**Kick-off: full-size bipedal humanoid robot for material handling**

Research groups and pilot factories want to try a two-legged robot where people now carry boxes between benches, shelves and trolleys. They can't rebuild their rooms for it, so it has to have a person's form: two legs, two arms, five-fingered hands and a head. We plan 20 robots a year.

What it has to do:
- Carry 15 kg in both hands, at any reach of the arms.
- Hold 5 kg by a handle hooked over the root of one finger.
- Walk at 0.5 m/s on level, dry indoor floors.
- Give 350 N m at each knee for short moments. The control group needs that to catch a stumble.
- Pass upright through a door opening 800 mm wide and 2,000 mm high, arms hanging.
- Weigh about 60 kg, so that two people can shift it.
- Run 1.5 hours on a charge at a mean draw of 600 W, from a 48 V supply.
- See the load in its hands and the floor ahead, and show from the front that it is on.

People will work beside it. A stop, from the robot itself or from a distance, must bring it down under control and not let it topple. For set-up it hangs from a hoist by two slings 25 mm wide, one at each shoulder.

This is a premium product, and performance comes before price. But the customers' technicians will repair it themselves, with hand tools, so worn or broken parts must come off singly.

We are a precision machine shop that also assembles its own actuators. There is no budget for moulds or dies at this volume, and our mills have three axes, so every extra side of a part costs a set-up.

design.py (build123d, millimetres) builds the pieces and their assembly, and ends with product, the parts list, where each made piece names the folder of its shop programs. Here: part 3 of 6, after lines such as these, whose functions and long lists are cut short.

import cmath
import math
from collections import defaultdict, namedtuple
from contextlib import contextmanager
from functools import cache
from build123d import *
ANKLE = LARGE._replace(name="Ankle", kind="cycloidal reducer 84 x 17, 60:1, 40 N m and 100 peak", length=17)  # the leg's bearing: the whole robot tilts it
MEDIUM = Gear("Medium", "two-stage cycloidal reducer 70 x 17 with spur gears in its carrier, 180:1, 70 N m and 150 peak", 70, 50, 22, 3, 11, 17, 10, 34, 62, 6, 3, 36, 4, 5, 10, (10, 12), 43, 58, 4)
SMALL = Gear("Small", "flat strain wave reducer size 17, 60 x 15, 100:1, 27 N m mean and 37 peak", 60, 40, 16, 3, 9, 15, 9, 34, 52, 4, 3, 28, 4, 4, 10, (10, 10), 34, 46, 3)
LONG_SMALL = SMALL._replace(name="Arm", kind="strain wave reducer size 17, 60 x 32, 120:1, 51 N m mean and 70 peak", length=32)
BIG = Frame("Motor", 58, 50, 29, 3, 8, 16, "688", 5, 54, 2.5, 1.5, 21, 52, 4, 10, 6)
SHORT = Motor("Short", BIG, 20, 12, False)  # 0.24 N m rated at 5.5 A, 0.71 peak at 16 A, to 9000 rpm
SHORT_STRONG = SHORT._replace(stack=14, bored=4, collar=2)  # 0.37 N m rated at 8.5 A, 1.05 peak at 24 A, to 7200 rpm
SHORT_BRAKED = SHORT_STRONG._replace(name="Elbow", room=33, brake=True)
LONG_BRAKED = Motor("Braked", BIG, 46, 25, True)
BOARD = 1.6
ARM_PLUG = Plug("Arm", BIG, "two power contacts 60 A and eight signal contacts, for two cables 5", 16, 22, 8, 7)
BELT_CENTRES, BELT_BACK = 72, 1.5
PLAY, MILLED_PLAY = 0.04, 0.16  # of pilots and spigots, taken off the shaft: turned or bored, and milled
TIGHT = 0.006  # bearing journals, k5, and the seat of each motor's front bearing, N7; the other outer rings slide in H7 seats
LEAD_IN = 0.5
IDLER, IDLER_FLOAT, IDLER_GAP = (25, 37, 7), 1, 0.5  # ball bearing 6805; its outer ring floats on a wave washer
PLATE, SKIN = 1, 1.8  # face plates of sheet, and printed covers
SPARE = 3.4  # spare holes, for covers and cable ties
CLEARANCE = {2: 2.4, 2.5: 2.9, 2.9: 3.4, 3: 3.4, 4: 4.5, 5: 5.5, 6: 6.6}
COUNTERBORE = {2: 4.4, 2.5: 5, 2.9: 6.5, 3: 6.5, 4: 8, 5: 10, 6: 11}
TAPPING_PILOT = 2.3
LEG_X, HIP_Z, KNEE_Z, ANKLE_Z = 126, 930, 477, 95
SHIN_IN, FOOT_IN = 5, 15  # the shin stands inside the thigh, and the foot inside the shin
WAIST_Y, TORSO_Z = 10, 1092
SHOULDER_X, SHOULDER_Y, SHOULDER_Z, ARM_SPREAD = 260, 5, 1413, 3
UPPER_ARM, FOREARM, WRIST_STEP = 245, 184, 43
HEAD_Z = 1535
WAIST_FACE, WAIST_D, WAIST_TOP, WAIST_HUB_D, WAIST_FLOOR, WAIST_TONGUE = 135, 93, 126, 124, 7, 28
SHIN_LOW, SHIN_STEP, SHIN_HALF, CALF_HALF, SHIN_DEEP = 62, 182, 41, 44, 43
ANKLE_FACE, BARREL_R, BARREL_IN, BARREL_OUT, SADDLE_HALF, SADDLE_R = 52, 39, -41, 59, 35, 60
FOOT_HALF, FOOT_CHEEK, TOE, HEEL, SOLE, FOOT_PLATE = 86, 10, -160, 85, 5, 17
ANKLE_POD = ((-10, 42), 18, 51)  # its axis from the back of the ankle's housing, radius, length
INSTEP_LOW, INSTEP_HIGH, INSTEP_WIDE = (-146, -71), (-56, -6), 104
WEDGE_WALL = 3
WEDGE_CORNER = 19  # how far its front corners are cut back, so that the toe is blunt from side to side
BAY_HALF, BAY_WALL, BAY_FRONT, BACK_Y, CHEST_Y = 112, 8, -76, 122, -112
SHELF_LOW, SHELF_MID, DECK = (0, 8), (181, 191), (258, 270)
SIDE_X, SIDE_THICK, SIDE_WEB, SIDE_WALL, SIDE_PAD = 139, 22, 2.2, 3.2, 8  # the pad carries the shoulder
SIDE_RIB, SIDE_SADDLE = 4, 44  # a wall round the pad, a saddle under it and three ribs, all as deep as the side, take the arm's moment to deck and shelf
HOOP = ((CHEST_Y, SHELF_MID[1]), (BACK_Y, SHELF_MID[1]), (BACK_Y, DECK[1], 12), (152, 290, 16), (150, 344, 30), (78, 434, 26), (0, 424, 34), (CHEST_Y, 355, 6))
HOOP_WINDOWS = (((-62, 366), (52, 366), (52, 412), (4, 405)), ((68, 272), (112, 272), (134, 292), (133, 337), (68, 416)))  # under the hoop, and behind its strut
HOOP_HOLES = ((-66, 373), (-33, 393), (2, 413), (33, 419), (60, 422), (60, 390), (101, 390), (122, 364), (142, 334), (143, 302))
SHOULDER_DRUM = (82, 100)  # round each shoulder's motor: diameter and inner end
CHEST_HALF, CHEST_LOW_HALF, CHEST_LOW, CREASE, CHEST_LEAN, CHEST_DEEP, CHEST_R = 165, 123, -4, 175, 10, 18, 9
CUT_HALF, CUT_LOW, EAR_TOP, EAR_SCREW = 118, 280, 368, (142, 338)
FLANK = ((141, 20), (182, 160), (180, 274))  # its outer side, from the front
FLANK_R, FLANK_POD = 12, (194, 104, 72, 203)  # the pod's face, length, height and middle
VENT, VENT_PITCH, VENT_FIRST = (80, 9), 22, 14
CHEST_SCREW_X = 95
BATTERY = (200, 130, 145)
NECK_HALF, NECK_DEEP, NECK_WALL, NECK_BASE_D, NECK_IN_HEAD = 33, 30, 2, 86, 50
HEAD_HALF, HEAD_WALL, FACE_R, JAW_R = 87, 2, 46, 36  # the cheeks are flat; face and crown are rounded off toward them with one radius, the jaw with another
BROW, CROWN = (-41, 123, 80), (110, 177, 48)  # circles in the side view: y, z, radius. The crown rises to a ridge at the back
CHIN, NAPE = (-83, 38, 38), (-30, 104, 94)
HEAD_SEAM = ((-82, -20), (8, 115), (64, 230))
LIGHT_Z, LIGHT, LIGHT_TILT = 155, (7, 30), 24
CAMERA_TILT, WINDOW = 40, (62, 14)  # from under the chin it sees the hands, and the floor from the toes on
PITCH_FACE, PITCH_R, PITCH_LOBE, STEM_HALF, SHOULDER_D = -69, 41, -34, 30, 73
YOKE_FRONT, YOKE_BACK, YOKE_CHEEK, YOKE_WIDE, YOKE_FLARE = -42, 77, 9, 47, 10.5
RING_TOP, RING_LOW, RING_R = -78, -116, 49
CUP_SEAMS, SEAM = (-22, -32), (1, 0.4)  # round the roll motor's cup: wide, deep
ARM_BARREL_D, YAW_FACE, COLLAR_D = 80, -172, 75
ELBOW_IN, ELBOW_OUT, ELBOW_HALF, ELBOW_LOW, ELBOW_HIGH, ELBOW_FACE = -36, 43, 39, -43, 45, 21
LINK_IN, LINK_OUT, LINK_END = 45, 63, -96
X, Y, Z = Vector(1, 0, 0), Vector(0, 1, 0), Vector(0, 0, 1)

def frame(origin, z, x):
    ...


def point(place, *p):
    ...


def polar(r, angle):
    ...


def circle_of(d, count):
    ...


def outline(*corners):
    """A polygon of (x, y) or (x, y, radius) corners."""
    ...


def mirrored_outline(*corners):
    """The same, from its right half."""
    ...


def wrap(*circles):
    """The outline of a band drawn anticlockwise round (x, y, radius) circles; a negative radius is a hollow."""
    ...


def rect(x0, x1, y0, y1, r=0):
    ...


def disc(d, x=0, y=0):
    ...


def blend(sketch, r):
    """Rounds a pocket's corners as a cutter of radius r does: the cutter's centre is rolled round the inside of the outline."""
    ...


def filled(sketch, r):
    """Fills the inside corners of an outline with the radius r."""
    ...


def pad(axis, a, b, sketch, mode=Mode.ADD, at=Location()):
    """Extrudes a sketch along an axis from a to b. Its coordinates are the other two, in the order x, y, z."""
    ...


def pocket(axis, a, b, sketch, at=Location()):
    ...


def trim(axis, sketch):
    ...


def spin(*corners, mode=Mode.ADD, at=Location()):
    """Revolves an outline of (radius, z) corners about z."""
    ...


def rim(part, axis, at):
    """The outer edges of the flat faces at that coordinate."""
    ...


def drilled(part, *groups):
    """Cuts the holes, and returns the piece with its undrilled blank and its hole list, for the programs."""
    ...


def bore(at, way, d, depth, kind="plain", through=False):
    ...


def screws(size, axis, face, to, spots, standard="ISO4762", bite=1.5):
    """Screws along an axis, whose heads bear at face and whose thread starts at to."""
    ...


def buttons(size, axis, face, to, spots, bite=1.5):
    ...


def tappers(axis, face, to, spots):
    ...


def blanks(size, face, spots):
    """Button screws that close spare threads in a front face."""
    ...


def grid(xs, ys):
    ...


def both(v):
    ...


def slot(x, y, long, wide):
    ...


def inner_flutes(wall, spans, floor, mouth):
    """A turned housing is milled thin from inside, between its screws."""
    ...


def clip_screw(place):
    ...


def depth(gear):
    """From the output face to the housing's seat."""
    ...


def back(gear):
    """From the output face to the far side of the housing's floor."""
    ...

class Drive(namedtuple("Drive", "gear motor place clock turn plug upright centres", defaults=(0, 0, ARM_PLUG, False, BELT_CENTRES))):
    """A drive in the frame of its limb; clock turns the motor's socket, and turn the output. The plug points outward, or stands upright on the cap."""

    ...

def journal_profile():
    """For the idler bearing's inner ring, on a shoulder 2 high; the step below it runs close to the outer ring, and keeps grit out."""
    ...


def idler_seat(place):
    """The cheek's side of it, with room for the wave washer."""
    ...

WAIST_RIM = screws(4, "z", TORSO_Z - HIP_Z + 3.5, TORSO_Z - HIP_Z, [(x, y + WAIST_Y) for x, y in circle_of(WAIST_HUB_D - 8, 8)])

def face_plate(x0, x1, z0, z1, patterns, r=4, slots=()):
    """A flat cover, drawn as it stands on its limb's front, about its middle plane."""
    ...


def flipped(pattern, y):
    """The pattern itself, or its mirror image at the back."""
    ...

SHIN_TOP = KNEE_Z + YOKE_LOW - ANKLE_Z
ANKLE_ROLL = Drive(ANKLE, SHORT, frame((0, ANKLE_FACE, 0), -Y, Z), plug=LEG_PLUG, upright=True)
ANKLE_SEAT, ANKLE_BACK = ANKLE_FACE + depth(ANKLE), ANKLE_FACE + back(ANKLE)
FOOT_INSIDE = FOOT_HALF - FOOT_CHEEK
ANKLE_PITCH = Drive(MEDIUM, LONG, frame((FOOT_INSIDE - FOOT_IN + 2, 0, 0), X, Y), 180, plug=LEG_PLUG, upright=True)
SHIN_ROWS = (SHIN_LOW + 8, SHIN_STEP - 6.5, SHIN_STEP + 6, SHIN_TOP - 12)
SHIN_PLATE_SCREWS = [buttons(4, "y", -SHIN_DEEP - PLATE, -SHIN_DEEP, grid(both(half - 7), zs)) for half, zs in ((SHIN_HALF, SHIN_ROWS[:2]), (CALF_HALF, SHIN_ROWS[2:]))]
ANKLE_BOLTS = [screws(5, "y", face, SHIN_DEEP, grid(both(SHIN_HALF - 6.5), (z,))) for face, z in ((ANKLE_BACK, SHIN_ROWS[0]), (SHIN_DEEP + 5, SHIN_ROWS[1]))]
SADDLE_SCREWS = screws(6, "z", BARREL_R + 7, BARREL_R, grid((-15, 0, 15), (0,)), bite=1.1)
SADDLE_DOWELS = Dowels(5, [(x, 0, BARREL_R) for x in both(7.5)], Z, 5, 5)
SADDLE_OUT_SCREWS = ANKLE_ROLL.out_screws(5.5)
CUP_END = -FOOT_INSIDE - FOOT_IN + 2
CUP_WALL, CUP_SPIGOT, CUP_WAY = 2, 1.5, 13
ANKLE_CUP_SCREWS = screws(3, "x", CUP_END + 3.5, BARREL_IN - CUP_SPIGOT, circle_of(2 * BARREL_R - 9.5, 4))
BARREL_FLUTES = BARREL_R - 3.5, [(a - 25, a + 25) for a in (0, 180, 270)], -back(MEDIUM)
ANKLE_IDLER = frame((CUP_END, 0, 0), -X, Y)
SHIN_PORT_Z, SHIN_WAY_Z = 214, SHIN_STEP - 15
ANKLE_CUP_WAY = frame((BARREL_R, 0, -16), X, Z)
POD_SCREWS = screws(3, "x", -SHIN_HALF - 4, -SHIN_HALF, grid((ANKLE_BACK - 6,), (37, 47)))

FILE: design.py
@cache
def make_shin_plate():
    return face_plate(-SHIN_HALF, SHIN_HALF, SHIN_LOW, SHIN_STEP - 0.3, SHIN_PLATE_SCREWS[:1], 2, [slot(0, SHIN_WAY_Z, 20, 9), *(disc(SPARE, x, SHIN_WAY_Z - 13) for x in both(28))])


@cache
def make_calf_plate():
    return face_plate(-CALF_HALF, CALF_HALF, SHIN_STEP + 0.3, SHIN_TOP - 0.5, SHIN_PLATE_SCREWS[1:], 2)


@cache
def make_shin_port(inner):
    """The service socket on the inner side of the calf, and the breather on the outer."""
    with BuildPart() as part:
        steps = [(22, 0), (22, 7), (19, 10), (13, 10), (13, 17), (11, 19)] if inner else [(13, 0), (13, 3), (11, 5)]
        spin((0, -7), (8, -7), (8, 0), *steps, (0, steps[-1][1]))
    return part.part


@cache
def make_ankle_housing():
    with BuildPart() as part:
        top, side = BELT_CENTRES + 32, SHIN_HALF - 8
        head = wrap((SHIN_HALF - 8, SHIN_ROWS[0], 8), (0, BELT_CENTRES, 32), (8 - SHIN_HALF, SHIN_ROWS[0], 8))
        rails = [rect(*sorted((x * SHIN_HALF, x * (SHIN_HALF - 8))), SHIN_ROWS[0], SHIN_ROWS[1] - 9) for x in both(1)]  # they carry the toe's load up to the top bolts
        pad("y", ANKLE_FACE + 3, ANKLE_BACK, filled(disc(ANKLE.d + 7) + wrap((side, 0, 8), (side, SHIN_ROWS[0], 8), (0, BELT_CENTRES, 32), (-side, SHIN_ROWS[0], 8), (-side, 0, 8)), 8.5))
        pad("y", SHIN_DEEP, SHIN_DEEP + 18, filled(head + rails, 6.5))
        pad("y", SHIN_DEEP, SHIN_DEEP + 5, rect(-SHIN_HALF, SHIN_HALF, SHIN_ROWS[0], SHIN_STEP - 0.3))
        pocket("y", SHIN_DEEP, ANKLE_SEAT, disc(ANKLE.d + 2) + disc(BIG.d + 2, 0, BELT_CENTRES) + rect(-29, 29, 0, SHIN_ROWS[0] - 9, 8.5))
        pocket("y", SHIN_DEEP, SHIN_DEEP + 3, rect(-29, 29, top + 8, SHIN_STEP - 24, 7))
        way = bore((0, SHIN_DEEP + 5, SHIN_WAY_Z), -Y, 13, 5, through=True)
        return drilled(part, ANKLE_ROLL.seats(), ANKLE_ROLL.case_holes(), *(s.clear() for s in ANKLE_BOLTS), POD_SCREWS.tapped(), across(POD_SCREWS).tapped(), way)


@cache
def make_ankle_pod():
    """A drum behind the ankle's barrel, through which the foot's cable is led."""
    (y, z), r, long = ANKLE_POD
    along = frame((-SHIN_HALF, y, z), -X, Y)
    with BuildPart() as part:
        spin((0, 0), (r, 0), (r, long, 3), (r - 5, long), (r - 5, long - 1), (0, long - 1), at=along)
        pocket("z", 4, long - 3, disc(2 * (r - SKIN)), along)
        pocket("x", -82, -52, outline((y, z), (y + 30, z + 18), (y + 30, z - 30), (y - 22, z - 30)))
        return drilled(part, POD_SCREWS.moved(Pos(0, -ANKLE_BACK, 0)).clear(long))


@cache
def make_ankle_saddle():
    with BuildPart() as part:
        low = BARREL_R + 1
        pad("y", -24, low, disc(2 * SADDLE_R) & rect(-SADDLE_HALF, SADDLE_HALF, 14, SADDLE_R))
        pad("y", low, ANKLE_FACE + 2, filled(disc(ANKLE.ring + 6) + rect(-26, 26, 0, 32), 8.5))
        pocket("x", -SADDLE_HALF, SADDLE_HALF, disc(2 * BARREL_R) + rect(-50, 0, 0, 20))
        for side in both(1):
            pocket("z", BARREL_R + 1, SADDLE_R, rect(*sorted((4 * side, 30 * side)), 10, 36, 5.5) + rect(*sorted((1.5 * side, 30 * side)), -21.5, -8, 5.5))
        return drilled(part, ANKLE_ROLL.pilot(), SADDLE_OUT_SCREWS.clear(ANKLE_FACE - low - 5.5 + 12), SADDLE_SCREWS._replace(grip=8).clear(SADDLE_R - BARREL_R - 7),
                       SADDLE_DOWELS._replace(above=5.2).moved(Pos(0, 0, -0.2)).sockets())


def socket_profile(drive, face):
    """Inside a turned housing, from the seat through the floor to the motor: (radius, z) in the drive's frame."""
    g, f = drive.gear, drive.motor.frame
    seat, rear, ring = -depth(g), -back(g), (f.bearing - TIGHT) / 2
    return [(face, seat), (g.spigot / 2 + LEAD_IN, seat), (g.spigot / 2, seat - LEAD_IN), (g.spigot / 2, seat - 2), (f.bearing / 2 - 1.5, seat - 2), (f.bearing / 2 - 1.5, rear + f.sink + f.width),
            (ring, rear + f.sink + f.width), (ring, rear + f.sink + LEAD_IN), (ring + LEAD_IN, rear + f.sink), (f.d / 2, rear + f.sink), (f.d / 2, rear + LEAD_IN), (f.d / 2 + LEAD_IN, rear)]


def threads_only(drive, either_hand=False, blind=False):
    """What is left to drill in a turned housing."""
    return [h for h in drive.seats(either_hand, blind) if h.kind in ("tapped", "reamed")]


def ankle_barrel_profile():
    face = ANKLE_PITCH.place.position.X
    out, end, r, spigot = BARREL_OUT - face, BARREL_IN - face, BARREL_R, BARREL_R - CUP_WALL - PLAY / 2
    tip = end - CUP_SPIGOT
    return [(r, end), (r, out - 2), (r - 1, out), (MEDIUM.d / 2 + 1, out), *socket_profile(ANKLE_PITCH, MEDIUM.d / 2 + 1), (r - 8, -back(MEDIUM)), (r - 8, tip), (spigot - 0.4, tip), (spigot, tip + 0.4), (spigot, end)]


@cache
def make_ankle_barrel():
    """In the frame of its drive."""
    here = ANKLE_PITCH.place.inverse()
    with BuildPart() as part:
        spin(*ankle_barrel_profile())
        inner_flutes(*BARREL_FLUTES, -200)
        return drilled(part, threads_only(ANKLE_PITCH.moved(here), True, True), SADDLE_SCREWS.moved(here).tapped(BARREL_R - 29), SADDLE_DOWELS.moved(here).seats(), ANKLE_CUP_SCREWS.moved(here).tapped())


def cup_profile(r, ledge, long):
    """An idler cup: z = 0 under the shoulder of its journal; its screws bear on the ledge."""
    inside = r - CUP_WALL
    return [*journal_profile(), (r, 0, 3), (r, 0.4 - long), (r - 0.4, -long), (inside, -long), (inside, -7), (ledge, -7), (ledge, -4), (0, -4)]


def ankle_cup_profile():
    return cup_profile(BARREL_R, BARREL_R - 8, BARREL_IN - CUP_END)


@cache
def make_ankle_cup():
    with BuildPart() as part:
        spin(*ankle_cup_profile())
        return drilled(part, ANKLE_CUP_SCREWS._replace(grip=3.5).moved(ANKLE_IDLER.inverse()).clear(3.5), bore(ANKLE_CUP_WAY.position, -X, CUP_WAY, 4, through=True))


# ================================================================ Foot: origin on the ankle's pitch axis, in the foot's middle
FOOT_TOP, FOOT_LOW = SOLE + FOOT_PLATE - ANKLE_Z, SOLE - ANKLE_Z
FOOT_SCREWS = [screws(4, "z", FOOT_LOW + 6, FOOT_TOP, grid((x,), (-95, -25, 30))) for x in both(FOOT_HALF - FOOT_CHEEK / 2)]
WEDGE_SCREWS = tappers("z", FOOT_TOP - 6, FOOT_TOP, grid(both(66), (-112, -62)))
INSTEP_LONG = math.dist(INSTEP_LOW, INSTEP_HIGH)
INSTEP = frame((0, *INSTEP_LOW), (0, INSTEP_LOW[1] - INSTEP_HIGH[1], INSTEP_HIGH[0] - INSTEP_LOW[0]), X)
INSTEP_SCREWS = tappers("z", PLATE, 0, grid(both(INSTEP_WIDE / 2 - 13), (18, INSTEP_LONG - 15)))
FOOT_OUT_SCREWS = ANKLE_PITCH.out_screws(FOOT_CHEEK - 2, "ISO7380")._replace(bite=2)


def foot_outline(less=0):
    return mirrored_outline((FOOT_HALF - 14 - less, TOE + less, 6), (FOOT_HALF - less, TOE + 18 + less, 6), (FOOT_HALF - less, HEEL - 18 - less, 6), (FOOT_HALF - 14 - less, HEEL - less, 6))


@cache
def make_foot_plate():
    with BuildPart() as part:
        pad("z", FOOT_LOW, FOOT_TOP, foot_outline())
        floor = FOOT_LOW + 2.5
        pocket("z", floor, FOOT_TOP, rect(-52, 52, 30, HEEL + 20, 7))  # room for the ankle's belt case, toes down
        chamfer(rim(part, "z", FOOT_TOP), 1)
        for side in both(1):
            pocket("z", floor, FOOT_TOP, rect(*sorted((side * 1.5, side * 60)), INSTEP_LOW[0] + 2, -49, 7))
            pocket("z", floor, FOOT_TOP, rect(*sorted((side * 1.5, side * 74)), -45, 27, 7))
            pocket("z", FOOT_LOW, FOOT_TOP - 2.5, rect(*sorted((side * 55, side * 72)), 36, HEEL - 6, 7))
            bosses = [disc(14, p.X, p.Y) for s in (*FOOT_SCREWS, WEDGE_SCREWS) for p in s.heads]
            pocket("z", FOOT_LOW, FOOT_TOP - 2.5, blend(foot_outline(4) & rect(*sorted((side * 62, side * FOOT_HALF)), TOE, -48) - bosses, 4.2))
        pocket("z", FOOT_LOW, FOOT_TOP - 2.5, rect(-58, 58, TOE + 4, INSTEP_LOW[0], 4.2))
        return drilled(part, *(s.clear(6) for s in FOOT_SCREWS), WEDGE_SCREWS.clear(FOOT_PLATE - 6))


@cache
def make_sole():
    """The screws of cheeks and wedge come out through it."""
    with BuildPart() as part:
        pad("z", 0, SOLE, foot_outline(1.5))
        notches = [slot(p.X + math.copysign(4, p.X), p.Y, COUNTERBORE[4] + 8, COUNTERBORE[4]) for s in FOOT_SCREWS for p in s.heads]
        pocket("z", 0, SOLE, rect(-55, 55, -100, 25, 15))  # the foot stands on its toe, heel and edges
        pocket("z", 0, SOLE, Sketch() + notches + [disc(COUNTERBORE[2.9] + 0.5, p.X, p.Y) for p in WEDGE_SCREWS.heads])
    return part.part


def foot_cheek(part, way):
    """Returns its spare hole."""
    face = way * FOOT_INSIDE
    pad("x", face, way * FOOT_HALF, wrap((0, 0, BARREL_R), (-80, 20, -40), (TOE + 26, FOOT_TOP + 3, 3), (44, FOOT_TOP + 3, 3)))
    chamfer(rim(part, "x", way * FOOT_HALF), 1)
    pocket("x", face, way * FOOT_HALF, wrap((-4, -50, 11), (12, -50, 11)))
    room = outline((-122, FOOT_TOP + 4), (-19, FOOT_TOP + 4), (-19, -24), (-42, -8), (-52, -24)) - [rect(p.Y - 5, p.Y + 5, FOOT_TOP, FOOT_TOP + 14, 4) for p in FOOT_SCREWS[0].heads]
    pocket("x", face, face + way * 7.5, blend(room - rect(-65, -55, FOOT_TOP, FOOT_TOP + 12, 4), 4.2) + rect(27, 39, FOOT_TOP + 14, -24, 4.2))
    return bore((face, -60, FOOT_TOP + 7), X * way, SPARE, FOOT_CHEEK, through=True)


@cache
def make_foot_outer_cheek():
    with BuildPart() as part:
        spare, here = foot_cheek(part, 1), Pos(FOOT_IN, 0, 0)
        return drilled(part, ANKLE_PITCH.moved(here).pilot(), FOOT_OUT_SCREWS.moved(here).clear(), FOOT_SCREWS[1].tapped(), spare)


@cache
def make_foot_inner_cheek():
    with BuildPart() as part:
        spare = foot_cheek(part, -1)
        return drilled(part, idler_seat(Pos(FOOT_IN, 0, 0) * ANKLE_IDLER), FOOT_SCREWS[0].tapped(), spare)


@cache
def make_foot_wedge():
    half, rear = FOOT_INSIDE - 0.5, -BARREL_R - 7
    with BuildPart() as room:
        pad("y", -20, INSTEP_LONG + 30, mirrored_outline((half - 2.5, -100), (half - 2.5, -9.5 - WEDGE_WALL), (INSTEP_WIDE / 2 + 2, -WEDGE_WALL)), at=INSTEP)
        trim("x", rect(TOE, rear - WEDGE_WALL, FOOT_TOP, INSTEP_HIGH[1] - WEDGE_WALL))
    with BuildPart() as part:
        pad("x", -half, half, outline((INSTEP_LOW[0], FOOT_TOP), (rear, FOOT_TOP), (rear, INSTEP_HIGH[1], 3), INSTEP_HIGH, INSTEP_LOW))
        for x in both(1):  # its shoulders fall away toward the cheeks
            pocket("y", -20, INSTEP_LONG + 30, outline((x * (INSTEP_WIDE / 2 + 3), 0), (x * (half + 1), -11), (x * (half + 1), 9), (x * (INSTEP_WIDE / 2 + 3), 9)), INSTEP)
            pocket("z", FOOT_TOP, 0, outline((x * (INSTEP_WIDE / 2 + 3), INSTEP_LOW[0]), (x * (half + 1), INSTEP_LOW[0]), (x * (half + 1), INSTEP_LOW[0] + WEDGE_CORNER)))
        add(room.part, mode=Mode.SUBTRACT)
        for p in WEDGE_SCREWS.heads:
            pad("z", FOOT_TOP, FOOT_TOP + 11, slot(math.copysign(half - 7, p.X), p.Y, 13, 8))
        for p in INSTEP_SCREWS.heads:
            pad("z", -11, -1, disc(8, p.X, p.Y), at=INSTEP)
        return drilled(part, WEDGE_SCREWS.tapped(), INSTEP_SCREWS.moved(INSTEP).tapped())


@cache
def make_instep_plate():
    with BuildPart() as part:
        pad("z", 0, PLATE, rect(-INSTEP_WIDE / 2, INSTEP_WIDE / 2, 1, INSTEP_LONG - 1, 8) - [disc(CLEARANCE[3], p.X, p.Y) for p in INSTEP_SCREWS.heads])
    return part.part


# ================================================================ Torso: origin on top of the waist hub
SIDE_IN_X, SIDE_OUT_X = SIDE_X - SIDE_THICK / 2, SIDE_X + SIDE_THICK / 2
BAY_X = BAY_HALF - BAY_WALL / 2
BAY_YS = (BAY_FRONT + 14, 22, BACK_Y - 14)
BAY_LOW_SCREWS = screws(4, "z", SHELF_LOW[0] + 4.5, SHELF_LOW[1], grid(both(BAY_X), BAY_YS))
BAY_HIGH_SCREWS = screws(4, "z", SHELF_MID[1] - 4.5, SHELF_MID[0], grid(both(BAY_X), BAY_YS))
SIDE_YS = (-84, 5, 94)
SIDE_SCREWS = screws(5, "z", SHELF_MID[0] + 5.5, SHELF_MID[1], grid(both(SIDE_X), SIDE_YS))
DECK_Z = sum(DECK) / 2
DECK_SCREWS = screws(5, "x", SIDE_OUT_X - 5.5, SIDE_IN_X, grid((-96, -10, 20, 106), (DECK_Z,)))

DRUM_SCREWS = screws(3, "x", SIDE_OUT_X - SIDE_PAD - 3, SIDE_OUT_X - SIDE_PAD, [(SHOULDER_Y + y, SHOULDER_Z - TORSO_Z) for y in both(35)])
SHOULDER = Pos(SHOULDER_X, SHOULDER_Y, SHOULDER_Z - TORSO_Z)
NECK = Drive(SMALL, SHORT, frame((0, WAIST_Y, DECK[1] + depth(SMALL)), Z, Y))
MID_Z = sum(SHELF_MID) / 2
CHEST_SCREWS = [buttons(4, "y", CHEST_Y - SKIN, CHEST_Y, grid(both(x), (z,))) for x, z in ((CHEST_SCREW_X, MID_Z), (CHEST_SCREW_X, DECK_Z), EAR_SCREW)]
BACK_SCREWS = [buttons(4, "y", BACK_Y + PLATE, BACK_Y, grid(both(x), (z,))) for x, z in ((BAY_X, 30), (CHEST_SCREW_X, MID_Z), (CHEST_SCREW_X, DECK_Z))]
DRUM_PLACE = frame((SIDE_OUT_X - SIDE_PAD, SHOULDER_Y, SHOULDER_Z - TORSO_Z), -X, Y)
FLANK_Y = 30
FLANK_SCREWS = screws(4, "x", BAY_HALF + 4, BAY_HALF, grid((FLANK_Y - 8, FLANK_Y + 8), (34, 150)))
BATTERY_Y = 52
BATTERY_SCREWS = screws(4, "z", SHELF_LOW[0], SHELF_LOW[1], grid(both(82), (BATTERY_Y - 54, BATTERY_Y + 54)))
FAN_MOUNT_SCREWS = screws(4, "z", SHELF_LOW[1] + 4, SHELF_LOW[1], grid(both(60), (BAY_FRONT + 16,)), bite=1.4)
COMPUTER, COMPUTER_AT = (110, 80, 45), (0, -65)
COMPUTER_SCREWS = screws(3, "z", SHELF_MID[1] + 3, SHELF_MID[1], grid(both(61), (COMPUTER_AT[1] - 30, COMPUTER_AT[1] + 30)))
POWER_BOARD, POWER_AT, POWER_HOLES, STANDOFF = (150, 76), (0, 76), grid((-70, -30, 30, 70), (-21,)) + grid(both(70), (33,)), 6
POWER_SCREWS = screws(3, "z", SHELF_MID[1] + STANDOFF + BOARD, SHELF_MID[1], [(x + POWER_AT[0], y + POWER_AT[1]) for x, y in POWER_HOLES])
DECK_UNITS_X, DECK_UNIT = 80, (36, 26, 44)
DECK_UNIT_SCREWS = screws(4, "z", DECK[1] + 3, DECK[1], grid(both(DECK_UNITS_X), (60, 96)))
RELAY, RELAY_Y, RESISTOR, RESISTOR_Y = (84, 22, 40), 109, (70, 30, 16), -80  # on the deck
RELAY_SCREWS, RESISTOR_SCREWS = (screws(3, "z", DECK[1] + 3, DECK[1], grid(both(unit[0] / 2 + 6), (y,))) for unit, y in ((RELAY, RELAY_Y), (RESISTOR, RESISTOR_Y)))
STOP_AT, SWITCH_AT, CHARGE_AT = (0, 236), (118, 222), (-118, 222)  # on the back cover
DECK_WAYS = ((-112, 74), (0, 74), (112, 74), (-40, -46), (40, -46))
TERMINALS = {"drives": (0, 0), "left leg": (40, 13), "right leg": (-40, 13), "left arm": (61, 13), "right arm": (-61, 13), "neck": (2, 14), "resistor": (-19, 13), "logic": (19, 13),
             "computer": (-16, -32), "fan": (16, -32), "stop": (-45, -32), "switch": (45, -32)}  # on the power board; its fuses stand in holders along the rear edge, behind the back cover
LUG_PITCH = 16  # of the drives' two screw terminals


@cache
def make_low_shelf():
    with BuildPart() as part:
        pad("z", *SHELF_LOW, rect(-BAY_HALF - 1, BAY_HALF + 1, BAY_FRONT, BACK_Y, 3))
        ribs = [rect(-102, 102, 14, 30)] + [wrap((28 * x, 42, 7), (110 * x, 118, 7)) for x in both(1)] + [rect(p.X - 6, p.X + 6, p.Y - 6, p.Y + 24, 5) for p in BATTERY_SCREWS.heads]
        room = rect(-102, 102, BAY_FRONT + 24, BACK_Y - 5) - disc(WAIST_HUB_D + 4, 0, WAIST_Y) - ribs
        pocket("z", SHELF_LOW[0] + 1.5, SHELF_LOW[1], blend(room, 5.5))
        pocket("z", *SHELF_LOW, disc(WAIST_HUB_D - 20, 0, WAIST_Y))
        return drilled(part, WAIST_RIM.moved(Pos(0, 0, HIP_Z - TORSO_Z)).clear(4.5), BAY_LOW_SCREWS.clear(4.5), BATTERY_SCREWS.clear(), FAN_MOUNT_SCREWS.tapped(8))


@cache
def make_bay_side():
    """Its origin is in its middle plane."""
    here, half = Pos(-BAY_X, 0, 0), BAY_WALL / 2
    with BuildPart() as part:
        pad("x", -half, half, rect(BAY_FRONT + 4, BACK_Y, SHELF_LOW[1], SHELF_MID[0], 1))
        for y in ((BAY_FRONT + 13, 16), (44, BACK_Y - 13)):
            pocket("x", -half, half, rect(*y, SHELF_LOW[1] + 12, SHELF_MID[0] - 12, 9))
        pocket("x", -half, half, rect(22, 38, 42, 142, 7))
        return drilled(part, *(outer(s).moved(here).tapped() for s in (BAY_LOW_SCREWS, BAY_HIGH_SCREWS, BACK_SCREWS[0])), FLANK_SCREWS.moved(here).tapped(BAY_WALL))


def outer(pattern):
    """The left half of a pattern."""
    return pattern._replace(heads=[p for p in pattern.heads if p.X > 0])


def across(pattern):
    """The same pattern on the right."""
    return pattern._replace(heads=[Vector(-p.X, p.Y, p.Z) for p in pattern.heads], way=Vector(-pattern.way.X, pattern.way.Y, pattern.way.Z))


@cache
def make_mid_shelf():
    with BuildPart() as part:
        pad("z", *SHELF_MID, rect(-SIDE_OUT_X, SIDE_OUT_X, CHEST_Y, BACK_Y, 3))
        for side in both(1):
            for x0, x1, y0, y1 in ((66, 103, -99, 48), (75, 103, 53, 109), (113, 132, -106, 2), (113, 132, 8, 116), (5, 65, 60, 116)):
                pocket("z", *SHELF_MID, rect(*sorted((side * x0, side * x1)), y0, y1, 7))
        pocket("z", *SHELF_MID, rect(-56, 56, -106, -26, 7))
        pocket("z", *SHELF_MID, rect(-60, 60, -21, 50, 7))
        pocket("z", SHELF_MID[0], MID_Z - 1, rect(-103, 103, -99, 109, 7))
        return drilled(part, BAY_HIGH_SCREWS.clear(4.5), SIDE_SCREWS.clear(5.5), CHEST_SCREWS[0].tapped(), BACK_SCREWS[1].tapped(), COMPUTER_SCREWS.tapped(10), POWER_SCREWS.tapped(10))


@cache
def make_hoop_side():
    """The side of the chest with its lifting hoop. Its bars are channels, open toward the neck."""
    z, web, wall = SHOULDER_Z - TORSO_Z, SIDE_OUT_X - SIDE_WEB, SIDE_WALL
    windows = Sketch() + [outline(*((*c, 6.5) for c in corners)) for corners in HOOP_WINDOWS]
    seat = disc(SHOULDER_DRUM[0] + 3, SHOULDER_Y, z)
    bosses = [rect(y - 5, y + 5, SHELF_MID[1], SHELF_MID[1] + 14, 3) for y in SIDE_YS] + [disc(14, p.Y, p.Z) for p in DECK_SCREWS.heads] + [rect(CHEST_Y - 9, CHEST_Y + 12, EAR_SCREW[1] - 5, EAR_SCREW[1] + 5, 3)]
    bosses.append(rect(max(p.Y for p in DECK_SCREWS.heads), BACK_Y + 10, DECK_Z - 7, DECK_Z + 20))  # the rear one runs into the wall
    ribs = [wrap((SHOULDER_Y, z, SIDE_RIB / 2), (y, SHELF_MID[1], SIDE_RIB / 2)) for y in SIDE_YS]
    saddle = rect(*(SHOULDER_Y + y for y in both(SIDE_SADDLE / 2)), DECK_Z - 7, z, 7) + disc(SHOULDER_DRUM[0] + 3 + 2 * SIDE_RIB, SHOULDER_Y, z)
    room = offset(outline(*HOOP), -wall) - offset(windows, 2) - bosses - ribs - saddle + seat
    with BuildPart() as part:
        pad("x", SIDE_IN_X, SIDE_OUT_X, outline(*HOOP))
        fillet(rim(part, "x", SIDE_OUT_X), 5)
        fillet(rim(part, "x", SIDE_IN_X), 2)
        pocket("x", SIDE_IN_X, SIDE_OUT_X - SIDE_PAD, blend(room, 3.2))
        pocket("x", SIDE_IN_X, web, blend(room - seat - rect(CHEST_Y, BACK_Y + 20, DECK_Z - 2, DECK_Z + 2), 3.2))
        pocket("x", SIDE_IN_X, SIDE_OUT_X, windows + disc(BIG.d + 1.5, SHOULDER_Y, z) + rect(-97, -48, DECK[1] + 6, 330, 6.5))
        pocket("x", SIDE_IN_X, SIDE_OUT_X, blend(rect(CHEST_Y + 7, BACK_Y - 7, SHELF_MID[1] + 7, DECK[0] - 5) - [offset(shape, 3.5) for shape in ribs + bosses[:3]], 6.5))
        spare = [bore((SIDE_OUT_X, y, z), -X, SPARE, SIDE_THICK, through=True) for y, z in HOOP_HOLES]
        return drilled(part, *spare, DECK_SCREWS.clear(5.5), PITCH_BOX_SCREWS.moved(SHOULDER).clear(), DRUM_SCREWS.tapped(SIDE_PAD), outer(SIDE_SCREWS).tapped(), outer(CHEST_SCREWS[2]).tapped())


@cache
def make_shoulder_drum():
    """It covers the pitch motor and the shoulder's screws; z = 0 on the pad, z toward the neck."""
    r, long, hole = SHOULDER_DRUM[0] / 2, SIDE_OUT_X - SIDE_PAD - SHOULDER_DRUM[1], BIG.d / 2 + 0.5
    with BuildPart() as part:
        spin((r - 1.5, 0), (r, 0), (r, long, 6), (hole, long), (hole, long - 1.5), (r - 1.5, long - 1.5, 4.5))
        pad("z", 0, 3, (disc(2 * r - 1) - disc(2 * hole)) & rect(-r, r, -6, 6))
        return drilled(part, DRUM_SCREWS.moved(DRUM_PLACE.inverse()).clear(long))


@cache
def make_deck():
    with BuildPart() as part:
        pad("z", *DECK, rect(-SIDE_IN_X, SIDE_IN_X, CHEST_Y, BACK_Y, 1))
        posts = [rect(p.X - 4.5, p.X + 4.5, p.Y - 15, p.Y + 15, 4) for s in (CHEST_SCREWS[1], BACK_SCREWS[2]) for p in s.heads]
        posts += [rect(x - 14, x + 14, p.Y - 5, p.Y + 5, 4) for p in DECK_SCREWS.heads for x in both(SIDE_IN_X)] + [disc(9, p.X, p.Y) for s in (DECK_UNIT_SCREWS, RELAY_SCREWS, RESISTOR_SCREWS) for p in s.heads]
        for y0, y1 in ((CHEST_Y + 3, -31), (-27, 45), (49, BACK_Y - 3)):
            pocket("z", DECK[0], DECK[1] - 1.5, blend(rect(3 - SIDE_IN_X, SIDE_IN_X - 3, y0, y1) - posts - disc(BIG.d + 8, 0, WAIST_Y), 3.2))
        for spot in DECK_WAYS:
            pocket("z", *DECK, disc(20, *spot))
        pocket("z", DECK[0], DECK[1] - SMALL.floor, disc(BIG.d + 2, 0, WAIST_Y))
        reach = [bore((p.X, p.Y, DECK[1]), -Z, 7, DECK[1] - DECK[0], through=True) for p in POWER_SCREWS.heads]  # for a straight driver
        return drilled(part, NECK.seats(), DECK_SCREWS.tapped(), across(DECK_SCREWS).tapped(), CHEST_SCREWS[1].tapped(), BACK_SCREWS[2].tapped(), DECK_UNIT_SCREWS.tapped(12),
                       RELAY_SCREWS.tapped(12), RESISTOR_SCREWS.tapped(12), *reach)


# ---- The belly's frame: x across, y down from the crease, z from the chest plate's face inward
BELLY = frame((0, CHEST_Y - SKIN, CREASE), (0, *polar(1, CHEST_LEAN)), X)
BELLY_SCREWS = tappers("z", 0, SKIN, [(x, 144) for x in (-CHEST_SCREW_X, 0, CHEST_SCREW_X)] + [(0, 117)])
FAN, FAN_Y = (60, 15), VENT_FIRST + VENT_PITCH
FAN_SCREWS = tappers("z", SKIN + 10 + FAN[1], SKIN + 10, [(x, y + FAN_Y) for x, y in grid(both(25), both(25))])


def behind_chest(deep, r=0):
    """All that lies more than so deep behind the chest plate's face, seen from the side."""
    y = CHEST_Y - SKIN + deep
    return outline((y + 200 * math.tan(math.radians(CHEST_LEAN)), CREASE - 200), (200, CREASE - 200), (200, 400), (y, 400), (y, CREASE, r))


def neck_cut(more):
    half, low = CUT_HALF + more, CUT_LOW - more
    return mirrored_outline((half - 10, low, 22 + more), (half, low + 36, 40 + more), (half, EAR_TOP + 20))


def chest_body(less):
    lean = math.tan(math.radians(CHEST_LEAN / 2))
    with BuildPart() as body:
        pad("y", CHEST_Y - 9, 0, mirrored_outline((CHEST_LOW_HALF - 0.8 * less, CHEST_LOW + less, 17 - less), (CHEST_HALF - less, CREASE - 14, 60 - less), (CHEST_HALF - less, EAR_TOP - less, 11 - less)))
        trim("x", Pos(0, less * lean) * behind_chest(less, 40 - less))
        front = [edge for face in body.faces() if face.normal_at().Y < -0.9 for edge in face.edges()]
        fillet([edge for edge in front if front.count(edge) == 1], CHEST_R - less)
        pocket("y", CHEST_Y - 9, 0, neck_cut(less))
    return body.part


@cache
def make_chest_plate():
    """A shell with closed, rounded edges."""
    with BuildPart() as part:
        add(chest_body(0))
        add(chest_body(SKIN), mode=Mode.SUBTRACT)
        pocket("x", -CHEST_HALF, CHEST_HALF, behind_chest(CHEST_DEEP))
        for k in range(3):
            pocket("z", -1, 3, slot(0, VENT_FIRST + k * VENT_PITCH, *VENT), BELLY)
        spare = [bore(p - Z * 11, Y, SPARE, SKIN) for p in CHEST_SCREWS[2].heads] + [bore((x, CHEST_Y + 42, CHEST_LOW), Z, CLEARANCE[4], SKIN) for x in both(CHEST_SCREW_X)]
        return drilled(part, *(s.clear() for s in CHEST_SCREWS), BELLY_SCREWS.moved(BELLY).clear(), *spare)


@cache
def make_fan_mount():
    """It carries the fan behind the vents, takes the chest plate's lower screws, and holds the battery back."""
    row = BELLY_SCREWS.heads[0].Y
    with BuildPart() as part:
        pad("z", SKIN, SKIN + 10, rect(-33, 33, FAN_Y - 33, FAN_Y + 33, 4) + rect(-6, 6, FAN_Y, row) + rect(-CHEST_SCREW_X - 6, CHEST_SCREW_X + 6, row - 5, row + 5), at=BELLY)
        pocket("z", SKIN, SKIN + 10, disc(56, 0, FAN_Y), BELLY)
        pad("z", SHELF_LOW[1], SHELF_LOW[1] + 4, rect(-70, 70, BAY_FRONT, BATTERY_Y - BATTERY[1] / 2) - rect(-52, 52, BAY_FRONT + 8, BATTERY_Y - BATTERY[1] / 2 - 4, 4))
        pad("z", SHELF_LOW[1], 36, rect(-70, 70, BAY_FRONT - 3, BAY_FRONT + 1))
        pad("z", SHELF_LOW[1], 30, rect(-70, 70, BATTERY_Y - BATTERY[1] / 2 - 4, BATTERY_Y - BATTERY[1] / 2))
        return drilled(part, FAN_MOUNT_SCREWS.clear(), BELLY_SCREWS.moved(BELLY).tapped(), FAN_SCREWS.moved(BELLY).tapped())


@cache
def make_fan():
    with BuildPart() as part:
        pad("z", 0, FAN[1], rect(-FAN[0] / 2, FAN[0] / 2, -FAN[0] / 2, FAN[0] / 2, 4) - disc(FAN[0] - 3) - [disc(CLEARANCE[3], *p) for p in grid(both(25), both(25))])
        pad("z", 1, FAN[1] - 1, disc(26))
        for angle in (0, 60, 120):
            pad("z", FAN[1] - 3, FAN[1] - 1, Rot(0, 0, angle) * rect(-29, 29, -1.5, 1.5))
    return part.part


@cache
def make_back_cover():
    with BuildPart() as part:
        cover = mirrored_outline((BAY_HALF + 6, 2, 8), (SIDE_OUT_X, SHELF_MID[0], 20), (SIDE_OUT_X, DECK[0] - 8, 3), (SIDE_IN_X - 2, DECK[0] - 8, 3), (SIDE_IN_X - 2, DECK[1], 4))
        cover -= [disc(CLEARANCE[4], p.X, p.Z) for s in BACK_SCREWS for p in s.heads] + [disc(22.3, *STOP_AT), disc(16.2, *SWITCH_AT), disc(16.2, *CHARGE_AT)] + [slot(x, 214 + 12 * k, 60, 5) for x in both(70) for k in range(3)]
        pad("y", 0, PLATE, cover)
    return part.part


@cache
def make_stop_button():
    with BuildPart() as part:
        spin((0, -24), (11, -24), (11, 0), (14.5, 0), (14.5, 6), (10, 6), (10, 14), (20, 14), (20, 22, 6), (0, 24))
    return part.part


@cache
def make_panel_unit(high):
    """The on switch and the charging socket."""
    with BuildPart() as part:
        spin((0, -18), (7, -18), (7, -10), (8, -10), (8, 0), (9.5, 0), (9.5, high - 1), (8.5, high), (0, high))
    return part.part


def flank_body(less):
    """Rounded all over, and carried on into the torso."""
    (low, foot), (wide, waist), (high, top) = FLANK
    face, long, tall, middle = FLANK_POD
    with BuildPart() as pod:
        pad("x", SIDE_X, face - less, slot(SHOULDER_Y, middle, long - 2 * less, tall - 2 * less))
        fillet(rim(pod, "x", face - less), 9 - less)
    with BuildPart() as body:
        pad("y", CHEST_Y, BACK_Y - less, outline((80, foot + less), (low - 0.75 * less, foot + less), (wide - less, waist), (high - less, top - less), (80, top - less)))
        trim("x", behind_chest(CHEST_DEEP + 0.5 + less))
        fillet(body.edges(), FLANK_R - less)
        add(pod.part)
    return body.part


@cache
def make_flank():
    """It closes the side of the torso from the waist to the shoulder."""
    (low, foot), (wide, waist), _ = FLANK
    shoulder = lambda more: Pos(SHOULDER_Y, SHOULDER_Z - TORSO_Z) * shoulder_outline(more)
    with BuildPart() as room:
        add(flank_body(SKIN))
        for z in sorted({p.Z for p in FLANK_SCREWS.heads}):
            pocket("x", 80, 190, slot(FLANK_Y, z, 27, 11))
        pocket("x", 80, 200, shoulder(0.5 + SKIN))
    with BuildPart() as part:
        add(flank_body(0))
        add(room.part, mode=Mode.SUBTRACT)
        pocket("x", 80, 200, shoulder(0.5))
        trim("y", outline((BAY_HALF, 0), (200, 0), (200, 300), (SIDE_OUT_X + 0.3, 300), (SIDE_OUT_X + 0.3, SHELF_MID[0] - 0.3), (BAY_HALF, SHELF_MID[0] - 0.3)))
        pocket("z", CHEST_DEEP - 1, CHEST_DEEP + 8, wrap((low + 1, CREASE - foot - 22, 2), (wide - 9, CREASE - waist + 10, 2)), BELLY)  # the long vent beside the chest plate
        return drilled(part, FLANK_SCREWS.clear(80))


def unit_with_feet(x, y, z, feet, size):
    with BuildPart() as part:
        pad("z", 0, z, rect(-x / 2, x / 2, -y / 2, y / 2, 4))
        xs, ys = zip(*feet)
        pad("z", 0, 3, rect(min(xs) - 5, max(xs) + 5, min(ys) - 5, max(ys) + 5, 3) - [disc(CLEARANCE[size], *p) for p in feet])
    return part.part


@cache
def make_battery():
    with BuildPart() as part:
        x, y, z = BATTERY
        pad("z", SHELF_LOW[1], SHELF_LOW[1] + z, rect(-x / 2, x / 2, BATTERY_Y - y / 2, BATTERY_Y + y / 2, 6))
        return drilled(part, BATTERY_SCREWS.tapped())


@cache
def make_imu():
    with BuildPart() as part:
        pad("z", 0, 8, rect(-13, 13, -9, 9, 2) - [disc(CLEARANCE[3], x) for x in both(9)])
    return part.part


@cache
def make_power_board():
    with BuildPart() as part:
        x, y = POWER_BOARD
        pad("z", 0, BOARD, rect(-x / 2, x / 2, -y / 2, y / 2, 3) - [disc(3.2, *p) for p in POWER_HOLES])
    return part.part


# ================================================================ Neck and head: the neck's origin is on its output face, the head's under its chin
NECK_FOOT, NECK_TOP = 8, HEAD_Z + NECK_IN_HEAD - TORSO_Z - DECK[1] - depth(SMALL)
NECK_LOW_SCREWS = screws(4, "z", NECK_FOOT + 5, NECK_FOOT, grid(both(23), (0,)) + grid(both(12), (-21,)), bite=1.2)
NECK_HIGH_SCREWS = tappers("z", NECK_TOP + 8, NECK_TOP, grid(both(NECK_HALF - 7), both(NECK_DEEP - 13)))
NECK_OUTPUT = Drive(SMALL, None, Rot(0, 0, 90))
NECK_OUT_SCREWS = NECK_OUTPUT.out_screws(NECK_FOOT - 4.5)
NECK_IN = Pos(0, WAIST_Y, NECK_IN_HEAD - NECK_TOP)  # the neck in the head's frame
HEAD_POSTS = grid(both(69), (66, 150))
CAMERA, FRAME_WALL, LIGHT_Y = (90, 25, 25), -72, -100
CAMERA_PLACE = Pos(0, *CHIN[:2]) * Rot(CAMERA_TILT, 0, 0) * Pos(0, -7, 0)  # the middle of its back; it looks along -y
LIGHT_FACE = BROW[0] - polar(BROW[2], LIGHT_TILT)[0]
LIGHT_PLACE = Pos(0, LIGHT_FACE, LIGHT_Z) * Rot(-LIGHT_TILT, 0, 0) * Pos(0, -LIGHT_FACE, -LIGHT_Z)  # the light leans back with the brow
CAMERA_SCREWS = screws(3, "y", 5, 0, grid(both(22.5), (0,)), bite=1)
LIGHT_BOARD = (24, 36)
LIGHT_SCREWS = tappers("y", LIGHT_Y - BOARD, LIGHT_Y, grid(both(8), (LIGHT_Z - 14,)))


def seam_y(z):
    (y0, z0), (y1, z1) = HEAD_SEAM[:2] if z < HEAD_SEAM[1][1] else HEAD_SEAM[1:]
    return y0 + (y1 - y0) * (z - z0) / (z1 - z0)


HEAD_SCREWS = [tappers("y", seam_y(z) + 4, seam_y(z), [(x, z)]) for x, z in HEAD_POSTS]


def neck_outline(more=0):
    return rect(-NECK_HALF - more, NECK_HALF + more, -NECK_DEEP - more, NECK_DEEP + more, 12 + more)


def neck_base_profile():
    r, low, ring = NECK_BASE_D / 2, 2 - depth(SMALL), SMALL.ring / 2
    return [(5, 0), (ring, 0), (ring, LEAD_IN - 2), (ring + LEAD_IN, -2), (r - 3, -2), (r - 3, low), (r, low), (r, 20), (r - 1.5, 22), (r - 3, 22), (r - 3, NECK_FOOT), (5, NECK_FOOT)]


@cache
def make_neck_base():
    with BuildPart() as part:
        spin(*neck_base_profile())
        return drilled(part, NECK_OUT_SCREWS.clear(4.5), NECK_OUTPUT.out_dowels().sockets(), NECK_LOW_SCREWS.tapped(NECK_FOOT + 2))


@cache
def make_neck():
    """Two hollow posts, run together."""
    post = lambda less: [rect(*sorted((x * (1 + less), x * (NECK_HALF - less))), less - NECK_DEEP, NECK_DEEP - less, 13 - less) for x in both(1)]
    with BuildPart() as part:
        pad("z", NECK_FOOT, NECK_TOP, rect(-4, 4, 8 - NECK_DEEP, NECK_DEEP - 8) + post(0))
        pocket("z", NECK_FOOT + 5, NECK_TOP, rect(-8, 8, -8, 8) + post(NECK_WALL))
        for p in NECK_HIGH_SCREWS.heads:
            pad("z", NECK_TOP - 14, NECK_TOP, disc(11, p.X, p.Y))
        pocket("y", 0, NECK_DEEP, disc(12, 15, NECK_FOOT + 26))
        return drilled(part, NECK_LOW_SCREWS.clear(), NECK_HIGH_SCREWS.tapped())


def head_half(circles, r, wall):
    with BuildPart() as part:
        pad("x", wall - HEAD_HALF, HEAD_HALF - wall, wrap(*((y, z, radius - wall) for y, z, radius in circles)))
        fillet([edge for x in both(HEAD_HALF - wall) for edge in rim(part, "x", x)], r - wall)
    return part.part


@cache
def head_body(wall):
    """What face and crown have in common with jaw and back; each of the two is drawn on beyond the other."""
    with BuildPart() as part:
        add(head_half((BROW, (BROW[0], -50, BROW[2]), (CROWN[0], -50, CROWN[2]), CROWN), FACE_R, wall))
        add(head_half((CHIN, NAPE, (NAPE[0] + NAPE[2] - CHIN[2], 300, CHIN[2]), (CHIN[0], 300, CHIN[2])), JAW_R, wall), mode=Mode.INTERSECT)
    return part.part


@cache
def head_skin():
    """The whole head, hollow but for its screw posts and the neck's seat."""
    with BuildPart() as room:
        add(head_body(HEAD_WALL))
        for x, z in HEAD_POSTS:
            pocket("y", seam_y(z) - 16, 100, disc(10, x, z) + rect(*sorted((x, 2 * x)), z - 2, z + 2))
        pocket("z", -5, NECK_IN_HEAD + 4, Pos(0, WAIST_Y) * neck_outline(3))
    with BuildPart() as part:
        add(head_body(0))
        add(room.part, mode=Mode.SUBTRACT)
    return part.part


def head_side(way):
    """All that lies before (-1) or behind (1) the seam."""
    low, knee, high = HEAD_SEAM
    return outline(high, (*knee, 200), low, (way * 200, low[1]), (way * 200, high[1]))


def light_outline(more=0):
    wide, high = LIGHT
    return wrap((0, LIGHT_Z - (high - wide) / 2, wide / 2 + more), (0, LIGHT_Z + (high - wide) / 2, wide / 2 + more))


@cache
def make_face_shell():
    with BuildPart() as part:
        add(head_skin())
        trim("x", head_side(-1))
        pocket("y", -40, -20, slot(0, 0, WINDOW[0] + 0.1, WINDOW[1] + 0.1), CAMERA_PLACE)
        pocket("y", -130, LIGHT_Y, light_outline(0.1), LIGHT_PLACE)
        return drilled(part, *(bore(s.heads[0], s.way, TAPPING_PILOT, s.length + 1) for s in HEAD_SCREWS))


@cache
def make_visor():
    """The camera looks through it; it lies flush under the chin."""  # smoked
    with BuildPart() as part:
        pad("x", -WINDOW[0], WINDOW[0], disc(2 * CHIN[2], *CHIN[:2]) - disc(2 * (CHIN[2] - HEAD_WALL), *CHIN[:2]))
        pad("y", -40, -10, slot(0, 0, *WINDOW), Mode.INTERSECT, CAMERA_PLACE)
    return part.part


@cache
def make_rear_shell():
    with BuildPart() as part:
        add(head_skin())
        trim("x", head_side(1))
        pocket("z", -10, NECK_IN_HEAD, Pos(0, WAIST_Y) * neck_outline(0.4))
        pocket("z", 0, NECK_IN_HEAD + 4, disc(28, 0, WAIST_Y))
        return drilled(part, NECK_HIGH_SCREWS.moved(NECK_IN).clear(), *(s._replace(grip=8).clear(120) for s in HEAD_SCREWS))


@cache
def make_head_frame():
    low, wall = NECK_IN_HEAD + 4, FRAME_WALL
    with BuildPart() as part:
        pad("z", low, low + 4, rect(-NECK_HALF, NECK_HALF, wall, WAIST_Y + 23, 4) - rect(-14, 14, wall + 4, WAIST_Y + 40))
        seat = [(p.Y, p.Z) for p in (point(CAMERA_PLACE, 0, y, z * CAMERA[2] / 2) for y, z in ((5, 1), (0, 1), (0, -1), (5, -1)))]
        pad("x", -NECK_HALF, NECK_HALF, outline(*seat))
        for x in both(NECK_HALF - 1.5):
            pad("x", x - 1.5, x + 1.5, outline(*seat[1:3], (wall + 20, low + 2), (wall + 2, low + 4)))
        pocket("y", 0, 6, disc(12), CAMERA_PLACE)
        pad("y", wall, wall + 4, mirrored_outline((20, low), (12, LIGHT_Z - 28)) - mirrored_outline((13, low + 10, 4), (7, LIGHT_Z - 50, 4)))
        pad("y", LIGHT_Y, LIGHT_Y + 40, rect(-12, 12, LIGHT_Z - 18, LIGHT_Z - 10, 2), at=LIGHT_PLACE)
        return drilled(part, NECK_HIGH_SCREWS.moved(NECK_IN).clear(), CAMERA_SCREWS.moved(CAMERA_PLACE).clear(70), LIGHT_SCREWS.moved(LIGHT_PLACE).tapped())


@cache
def make_light_guide():
    with BuildPart() as part:
        pad("y", -8, 0, light_outline())
    return part.part


@cache
def make_camera():
    with BuildPart() as part:
        pad("y", -CAMERA[1], 0, slot(0, 0, CAMERA[0], CAMERA[2]))
        for x in (-24, 0, 24):
            pocket("y", -CAMERA[1], 1 - CAMERA[1], disc(9, x))
        return drilled(part, CAMERA_SCREWS.tapped())


@cache
def make_light_board():
    with BuildPart() as part:
        x, y = LIGHT_BOARD
        pad("z", 0, BOARD, rect(-x / 2, x / 2, -y / 2, y / 2, 2) - [disc(3.2, p.X, p.Z - LIGHT_Z) for p in LIGHT_SCREWS.heads])
    return part.part


# ================================================================ Shoulder and upper arm: origin at the shoulder's centre, x outward
SHOULDER_PITCH = Drive(MEDIUM, LONG_BRAKED, frame((PITCH_FACE, 0, 0), X, Y))
PITCH_BACK = PITCH_FACE - back(MEDIUM)
PITCH_BOX_SCREWS = screws(5, "x", PITCH_BACK - SIDE_PAD, PITCH_BACK, [polar(35, a) for a in (60, 120, 240, 300)])
SHOULDER_ROLL = Drive(MEDIUM, LONG_BRAKED, frame((0, -MEDIUM.floor / 2 - depth(MEDIUM), 0), -Y, -X))
STEM_END = -39
STEM_SCREWS = SHOULDER_PITCH.out_screws(6)
SHOULDER_IDLER = frame((0, YOKE_BACK - 2, 0), Y, -X)
SHOULDER_CUP_SCREWS = screws(3, "y", YOKE_BACK - 5.5, MEDIUM.floor / 2 + CUP_SPIGOT, [polar(SHOULDER_D / 2 - 4.75, a) for a in (60, 120, 240, 300)])
CUP_NOTCH = (22, ARM_PLUG.wide / 2 + 1, -15, 10)  # for the plug: its inner end, half its width, its floor, and the cutter
SHOULDER_CLIP = frame((PITCH_FACE - 16, PITCH_R, -28), Y, -Z)
ROLL_OUT_SCREWS = SHOULDER_ROLL.out_screws(SHOULDER_ROLL.place.position.Y - YOKE_FRONT + YOKE_CHEEK - 5.5)
RING_SPOTS = grid(both(12), ((RING_TOP + RING_LOW) / 2,))
RING_SCREWS = screws(5, "y", YOKE_BACK + YOKE_CHEEK - 5.5, YOKE_BACK, RING_SPOTS)
STRAP_BLANK = blanks(4, YOKE_FRONT - YOKE_CHEEK, [(0, -42)])
YOKE_CAP_SCREW = buttons(5, "y", YOKE_FRONT - YOKE_CHEEK - PLATE, YOKE_FRONT - YOKE_CHEEK, [(0, 0)])
RING_WAY = (0, 54, RING_TOP)

ARM_YAW = Drive(LONG_SMALL, SHORT_STRONG, frame((0, 0, YAW_FACE), -Z, Y), upright=True)
BARREL_SCREWS = screws(4, "z", RING_TOP, RING_LOW, circle_of(ARM_BARREL_D - 11, 4))
COLLAR_OUT_SCREWS = ARM_YAW.out_screws(6)
COLLAR_FLUTES = COLLAR_D / 2 - 3, [(a - 50, a + 50) for a in both(90)], 6


def shoulder_outline(more=0):
    return wrap((0, 0, PITCH_R + more), (0, PITCH_LOBE, PITCH_R + more))


@cache
def make_shoulder_housing():
    """A drum, with a hollow lobe below it."""
    with BuildPart() as part:
        end, seat = PITCH_FACE - 3, PITCH_FACE - depth(MEDIUM)
        pad("x", PITCH_BACK, end, shoulder_outline())
        fillet(rim(part, "x", end), 3)
        pocket("x", seat, end, disc(MEDIUM.d + 4))
        pocket("x", PITCH_BACK, end - 2.5, blend(shoulder_outline(-2.5) - filled(disc(2 * PITCH_R - 3) + rect(-50, 50, PITCH_LOBE, 50), 12), 4.2))
        return drilled(part, SHOULDER_PITCH.seats(True), PITCH_BOX_SCREWS.tapped(MEDIUM.floor), *(flipped(clip_screw(SHOULDER_CLIP), y).tapped() for y in both(1)))


@cache
def make_shoulder_stem():
    with BuildPart() as part:
        half = MEDIUM.floor / 2
        pad("x", PITCH_FACE - 2, STEM_END, rect(-STEM_HALF + 2, STEM_HALF - 2, -STEM_HALF, STEM_HALF, 22))
        pad("y", -half, half, filled(disc(SHOULDER_D) + rect(STEM_END, 0, -STEM_HALF, STEM_HALF), 9))
        pad("y", half, half + CUP_SPIGOT, (disc(SHOULDER_D - 2 * CUP_WALL - MILLED_PLAY) & rect(STEM_END + 7, 40, -40, 40)) - disc(BIG.d + 0.6))
        pocket("x", PITCH_FACE - 2, STEM_END - 5, disc(22))
        return drilled(part, SHOULDER_PITCH.pilot(), STEM_SCREWS.clear(STEM_END - PITCH_FACE - 6), SHOULDER_ROLL.seats(), SHOULDER_CUP_SCREWS.tapped())


def shoulder_cup_profile():
    return cup_profile(SHOULDER_D / 2, 29.5, YOKE_BACK - 2 - MEDIUM.floor / 2)


@cache
def make_shoulder_cup():
    with BuildPart() as part:
        spin(*shoulder_cup_profile())
        for z in CUP_SEAMS:
            pocket("z", z, z + SEAM[0], disc(SHOULDER_D + 2) - disc(SHOULDER_D - 2 * SEAM[1]))
        end, half, floor, cutter = CUP_NOTCH
        pocket("z", floor, 0, rect(end, SHOULDER_D, -half, half, cutter / 2))
        return drilled(part, SHOULDER_CUP_SCREWS._replace(grip=3.5).moved(SHOULDER_IDLER.inverse()).clear(3.5))


@cache
def make_yoke_back():
    """The rear strap, hollowed from inside."""
    half = YOKE_WIDE / 2
    with BuildPart() as part:
        pad("y", YOKE_BACK, YOKE_BACK + YOKE_CHEEK, mirrored_outline((half, half, half - 0.5), (half, RING_LOW, 2)))
        pocket("y", YOKE_BACK, YOKE_BACK + YOKE_CHEEK - 2.5, rect(4 - half, half - 4, RING_TOP + 2, -half - 2, 4.2))
        return drilled(part, idler_seat(SHOULDER_IDLER), bore((0, YOKE_BACK, 0), Y, IDLER[1] - 5, YOKE_CHEEK, "room", True), RING_SCREWS.clear(5.5))


@cache
def make_shoulder_ring():
    """Ring and front strap in one piece; the ring is hollow from below."""
    half, front, face = YOKE_WIDE / 2, YOKE_FRONT - YOKE_CHEEK, SHOULDER_ROLL.place.position.Y
    plan = lambda less: wrap((half, front + 14, 14 - less), (0, 0, RING_R - less), (half - 5, YOKE_BACK - 6, 6 - less), (5 - half, YOKE_BACK - 6, 6 - less), (0, 0, RING_R - less), (-half, front + 14, 14 - less))
    with BuildPart() as part:
        pad("y", front, YOKE_BACK, mirrored_outline((half, half + 2, half - 2), (half, RING_TOP, YOKE_FLARE), (RING_R + 1, RING_TOP), (RING_R + 1, RING_LOW)))
        trim("x", outline((front, RING_LOW), (YOKE_BACK, RING_LOW), (YOKE_BACK, RING_TOP), (YOKE_FRONT, RING_TOP, 8.5), (YOKE_FRONT, -half - 8, 8.5), (face, -half - 2, 2), (face, half + 2), (front, half + 2)))
        trim("z", plan(0))
        posts = [wrap((p.X, p.Y, 4.5), (1.6 * p.X, 1.6 * p.Y, 2)) for p in BARREL_SCREWS.heads]
        pocket("z", RING_LOW, RING_TOP - 3, blend((plan(3) & rect(-60, 60, front + 7, YOKE_BACK - 12)) - posts, 4.2))
        pocket("z", RING_LOW, RING_TOP, disc(BIG.d + 2))
        spare = [bore((x * RING_R, 0, RING_TOP - 15), (-x, 0, 0), CLEARANCE[5], 4, through=True) for x in both(1)] + [bore((0, front, RING_LOW + 14), Y, SPARE, 7, through=True)]
        return drilled(part, BARREL_SCREWS.clear(), RING_SCREWS.tapped(), ROLL_OUT_SCREWS.clear(5.5), SHOULDER_ROLL.out_dowels().sockets(), YOKE_CAP_SCREW.tapped(face - front), STRAP_BLANK.tapped(YOKE_CHEEK),
                       bore(RING_WAY, -Z, 9, 3, through=True), *spare)


@cache
def make_yoke_cap():
    """It covers the screws of the shoulder's roll drive."""
    with BuildPart() as part:
        pad("y", -PLATE, 0, disc(YOKE_WIDE - 0.5) - disc(CLEARANCE[5]))
    return part.part


def arm_barrel_profile():
    r, top = ARM_BARREL_D / 2, YAW_FACE - RING_LOW
    return [(r, top + 0.6), (r, -4), (r - 1, -3), (r - 3, -3), *socket_profile(ARM_YAW, r - 3), (BIG.d / 2 + 1, -back(LONG_SMALL)), (BIG.d / 2 + 1, top), (r - 0.6, top)]


@cache
def make_arm_barrel():
    """In the frame of its drive."""
    here = ARM_YAW.place.inverse()
    with BuildPart() as part:
        spin(*arm_barrel_profile())
        return drilled(part, threads_only(ARM_YAW.moved(here)), BARREL_SCREWS.moved(here).tapped())


def collar_profile():
    r, ring, low = COLLAR_D / 2, SMALL.ring / 2, YAW_FACE + UPPER_ARM - ELBOW_HIGH
    return [(5, 0), (ring, 0), (ring, LEAD_IN - 2), (ring + LEAD_IN, -2), (r - 0.6, -2), (r, -1.4), (r, low - 0.6), (r - 0.6, low), (r - 9, low), (r - 9, 6), (5, 6)]


@cache
def make_collar():
    """In the frame of its drive."""
    here = ARM_YAW.place.inverse()
    with BuildPart() as part:
        spin(*collar_profile())
        inner_flutes(*COLLAR_FLUTES, 100)
        spare = [bore((-COLLAR_D / 2, 0, z), X, SPARE, 9.5, through=True) for z in (10, 19)]
        return drilled(part, COLLAR_OUT_SCREWS.moved(here).clear(), ARM_YAW.out_dowels().moved(here).sockets(), COLLAR_SCREWS.moved(here * Pos(0, 0, -UPPER_ARM)).tapped(), *spare)


# ================================================================ Elbow and forearm: origin at the elbow's centre, x outward
ELBOW = Drive(LONG_SMALL, SHORT_BRAKED, frame((ELBOW_FACE, 0, 0), X, Y))
ELBOW_SEAT, ELBOW_HUB = ELBOW_FACE - depth(LONG_SMALL), LINK_IN + 2 - ELBOW_FACE
COLLAR_SCREWS = screws(4, "z", ELBOW_HIGH - 6, ELBOW_HIGH, grid(both(10), both(31.5)))
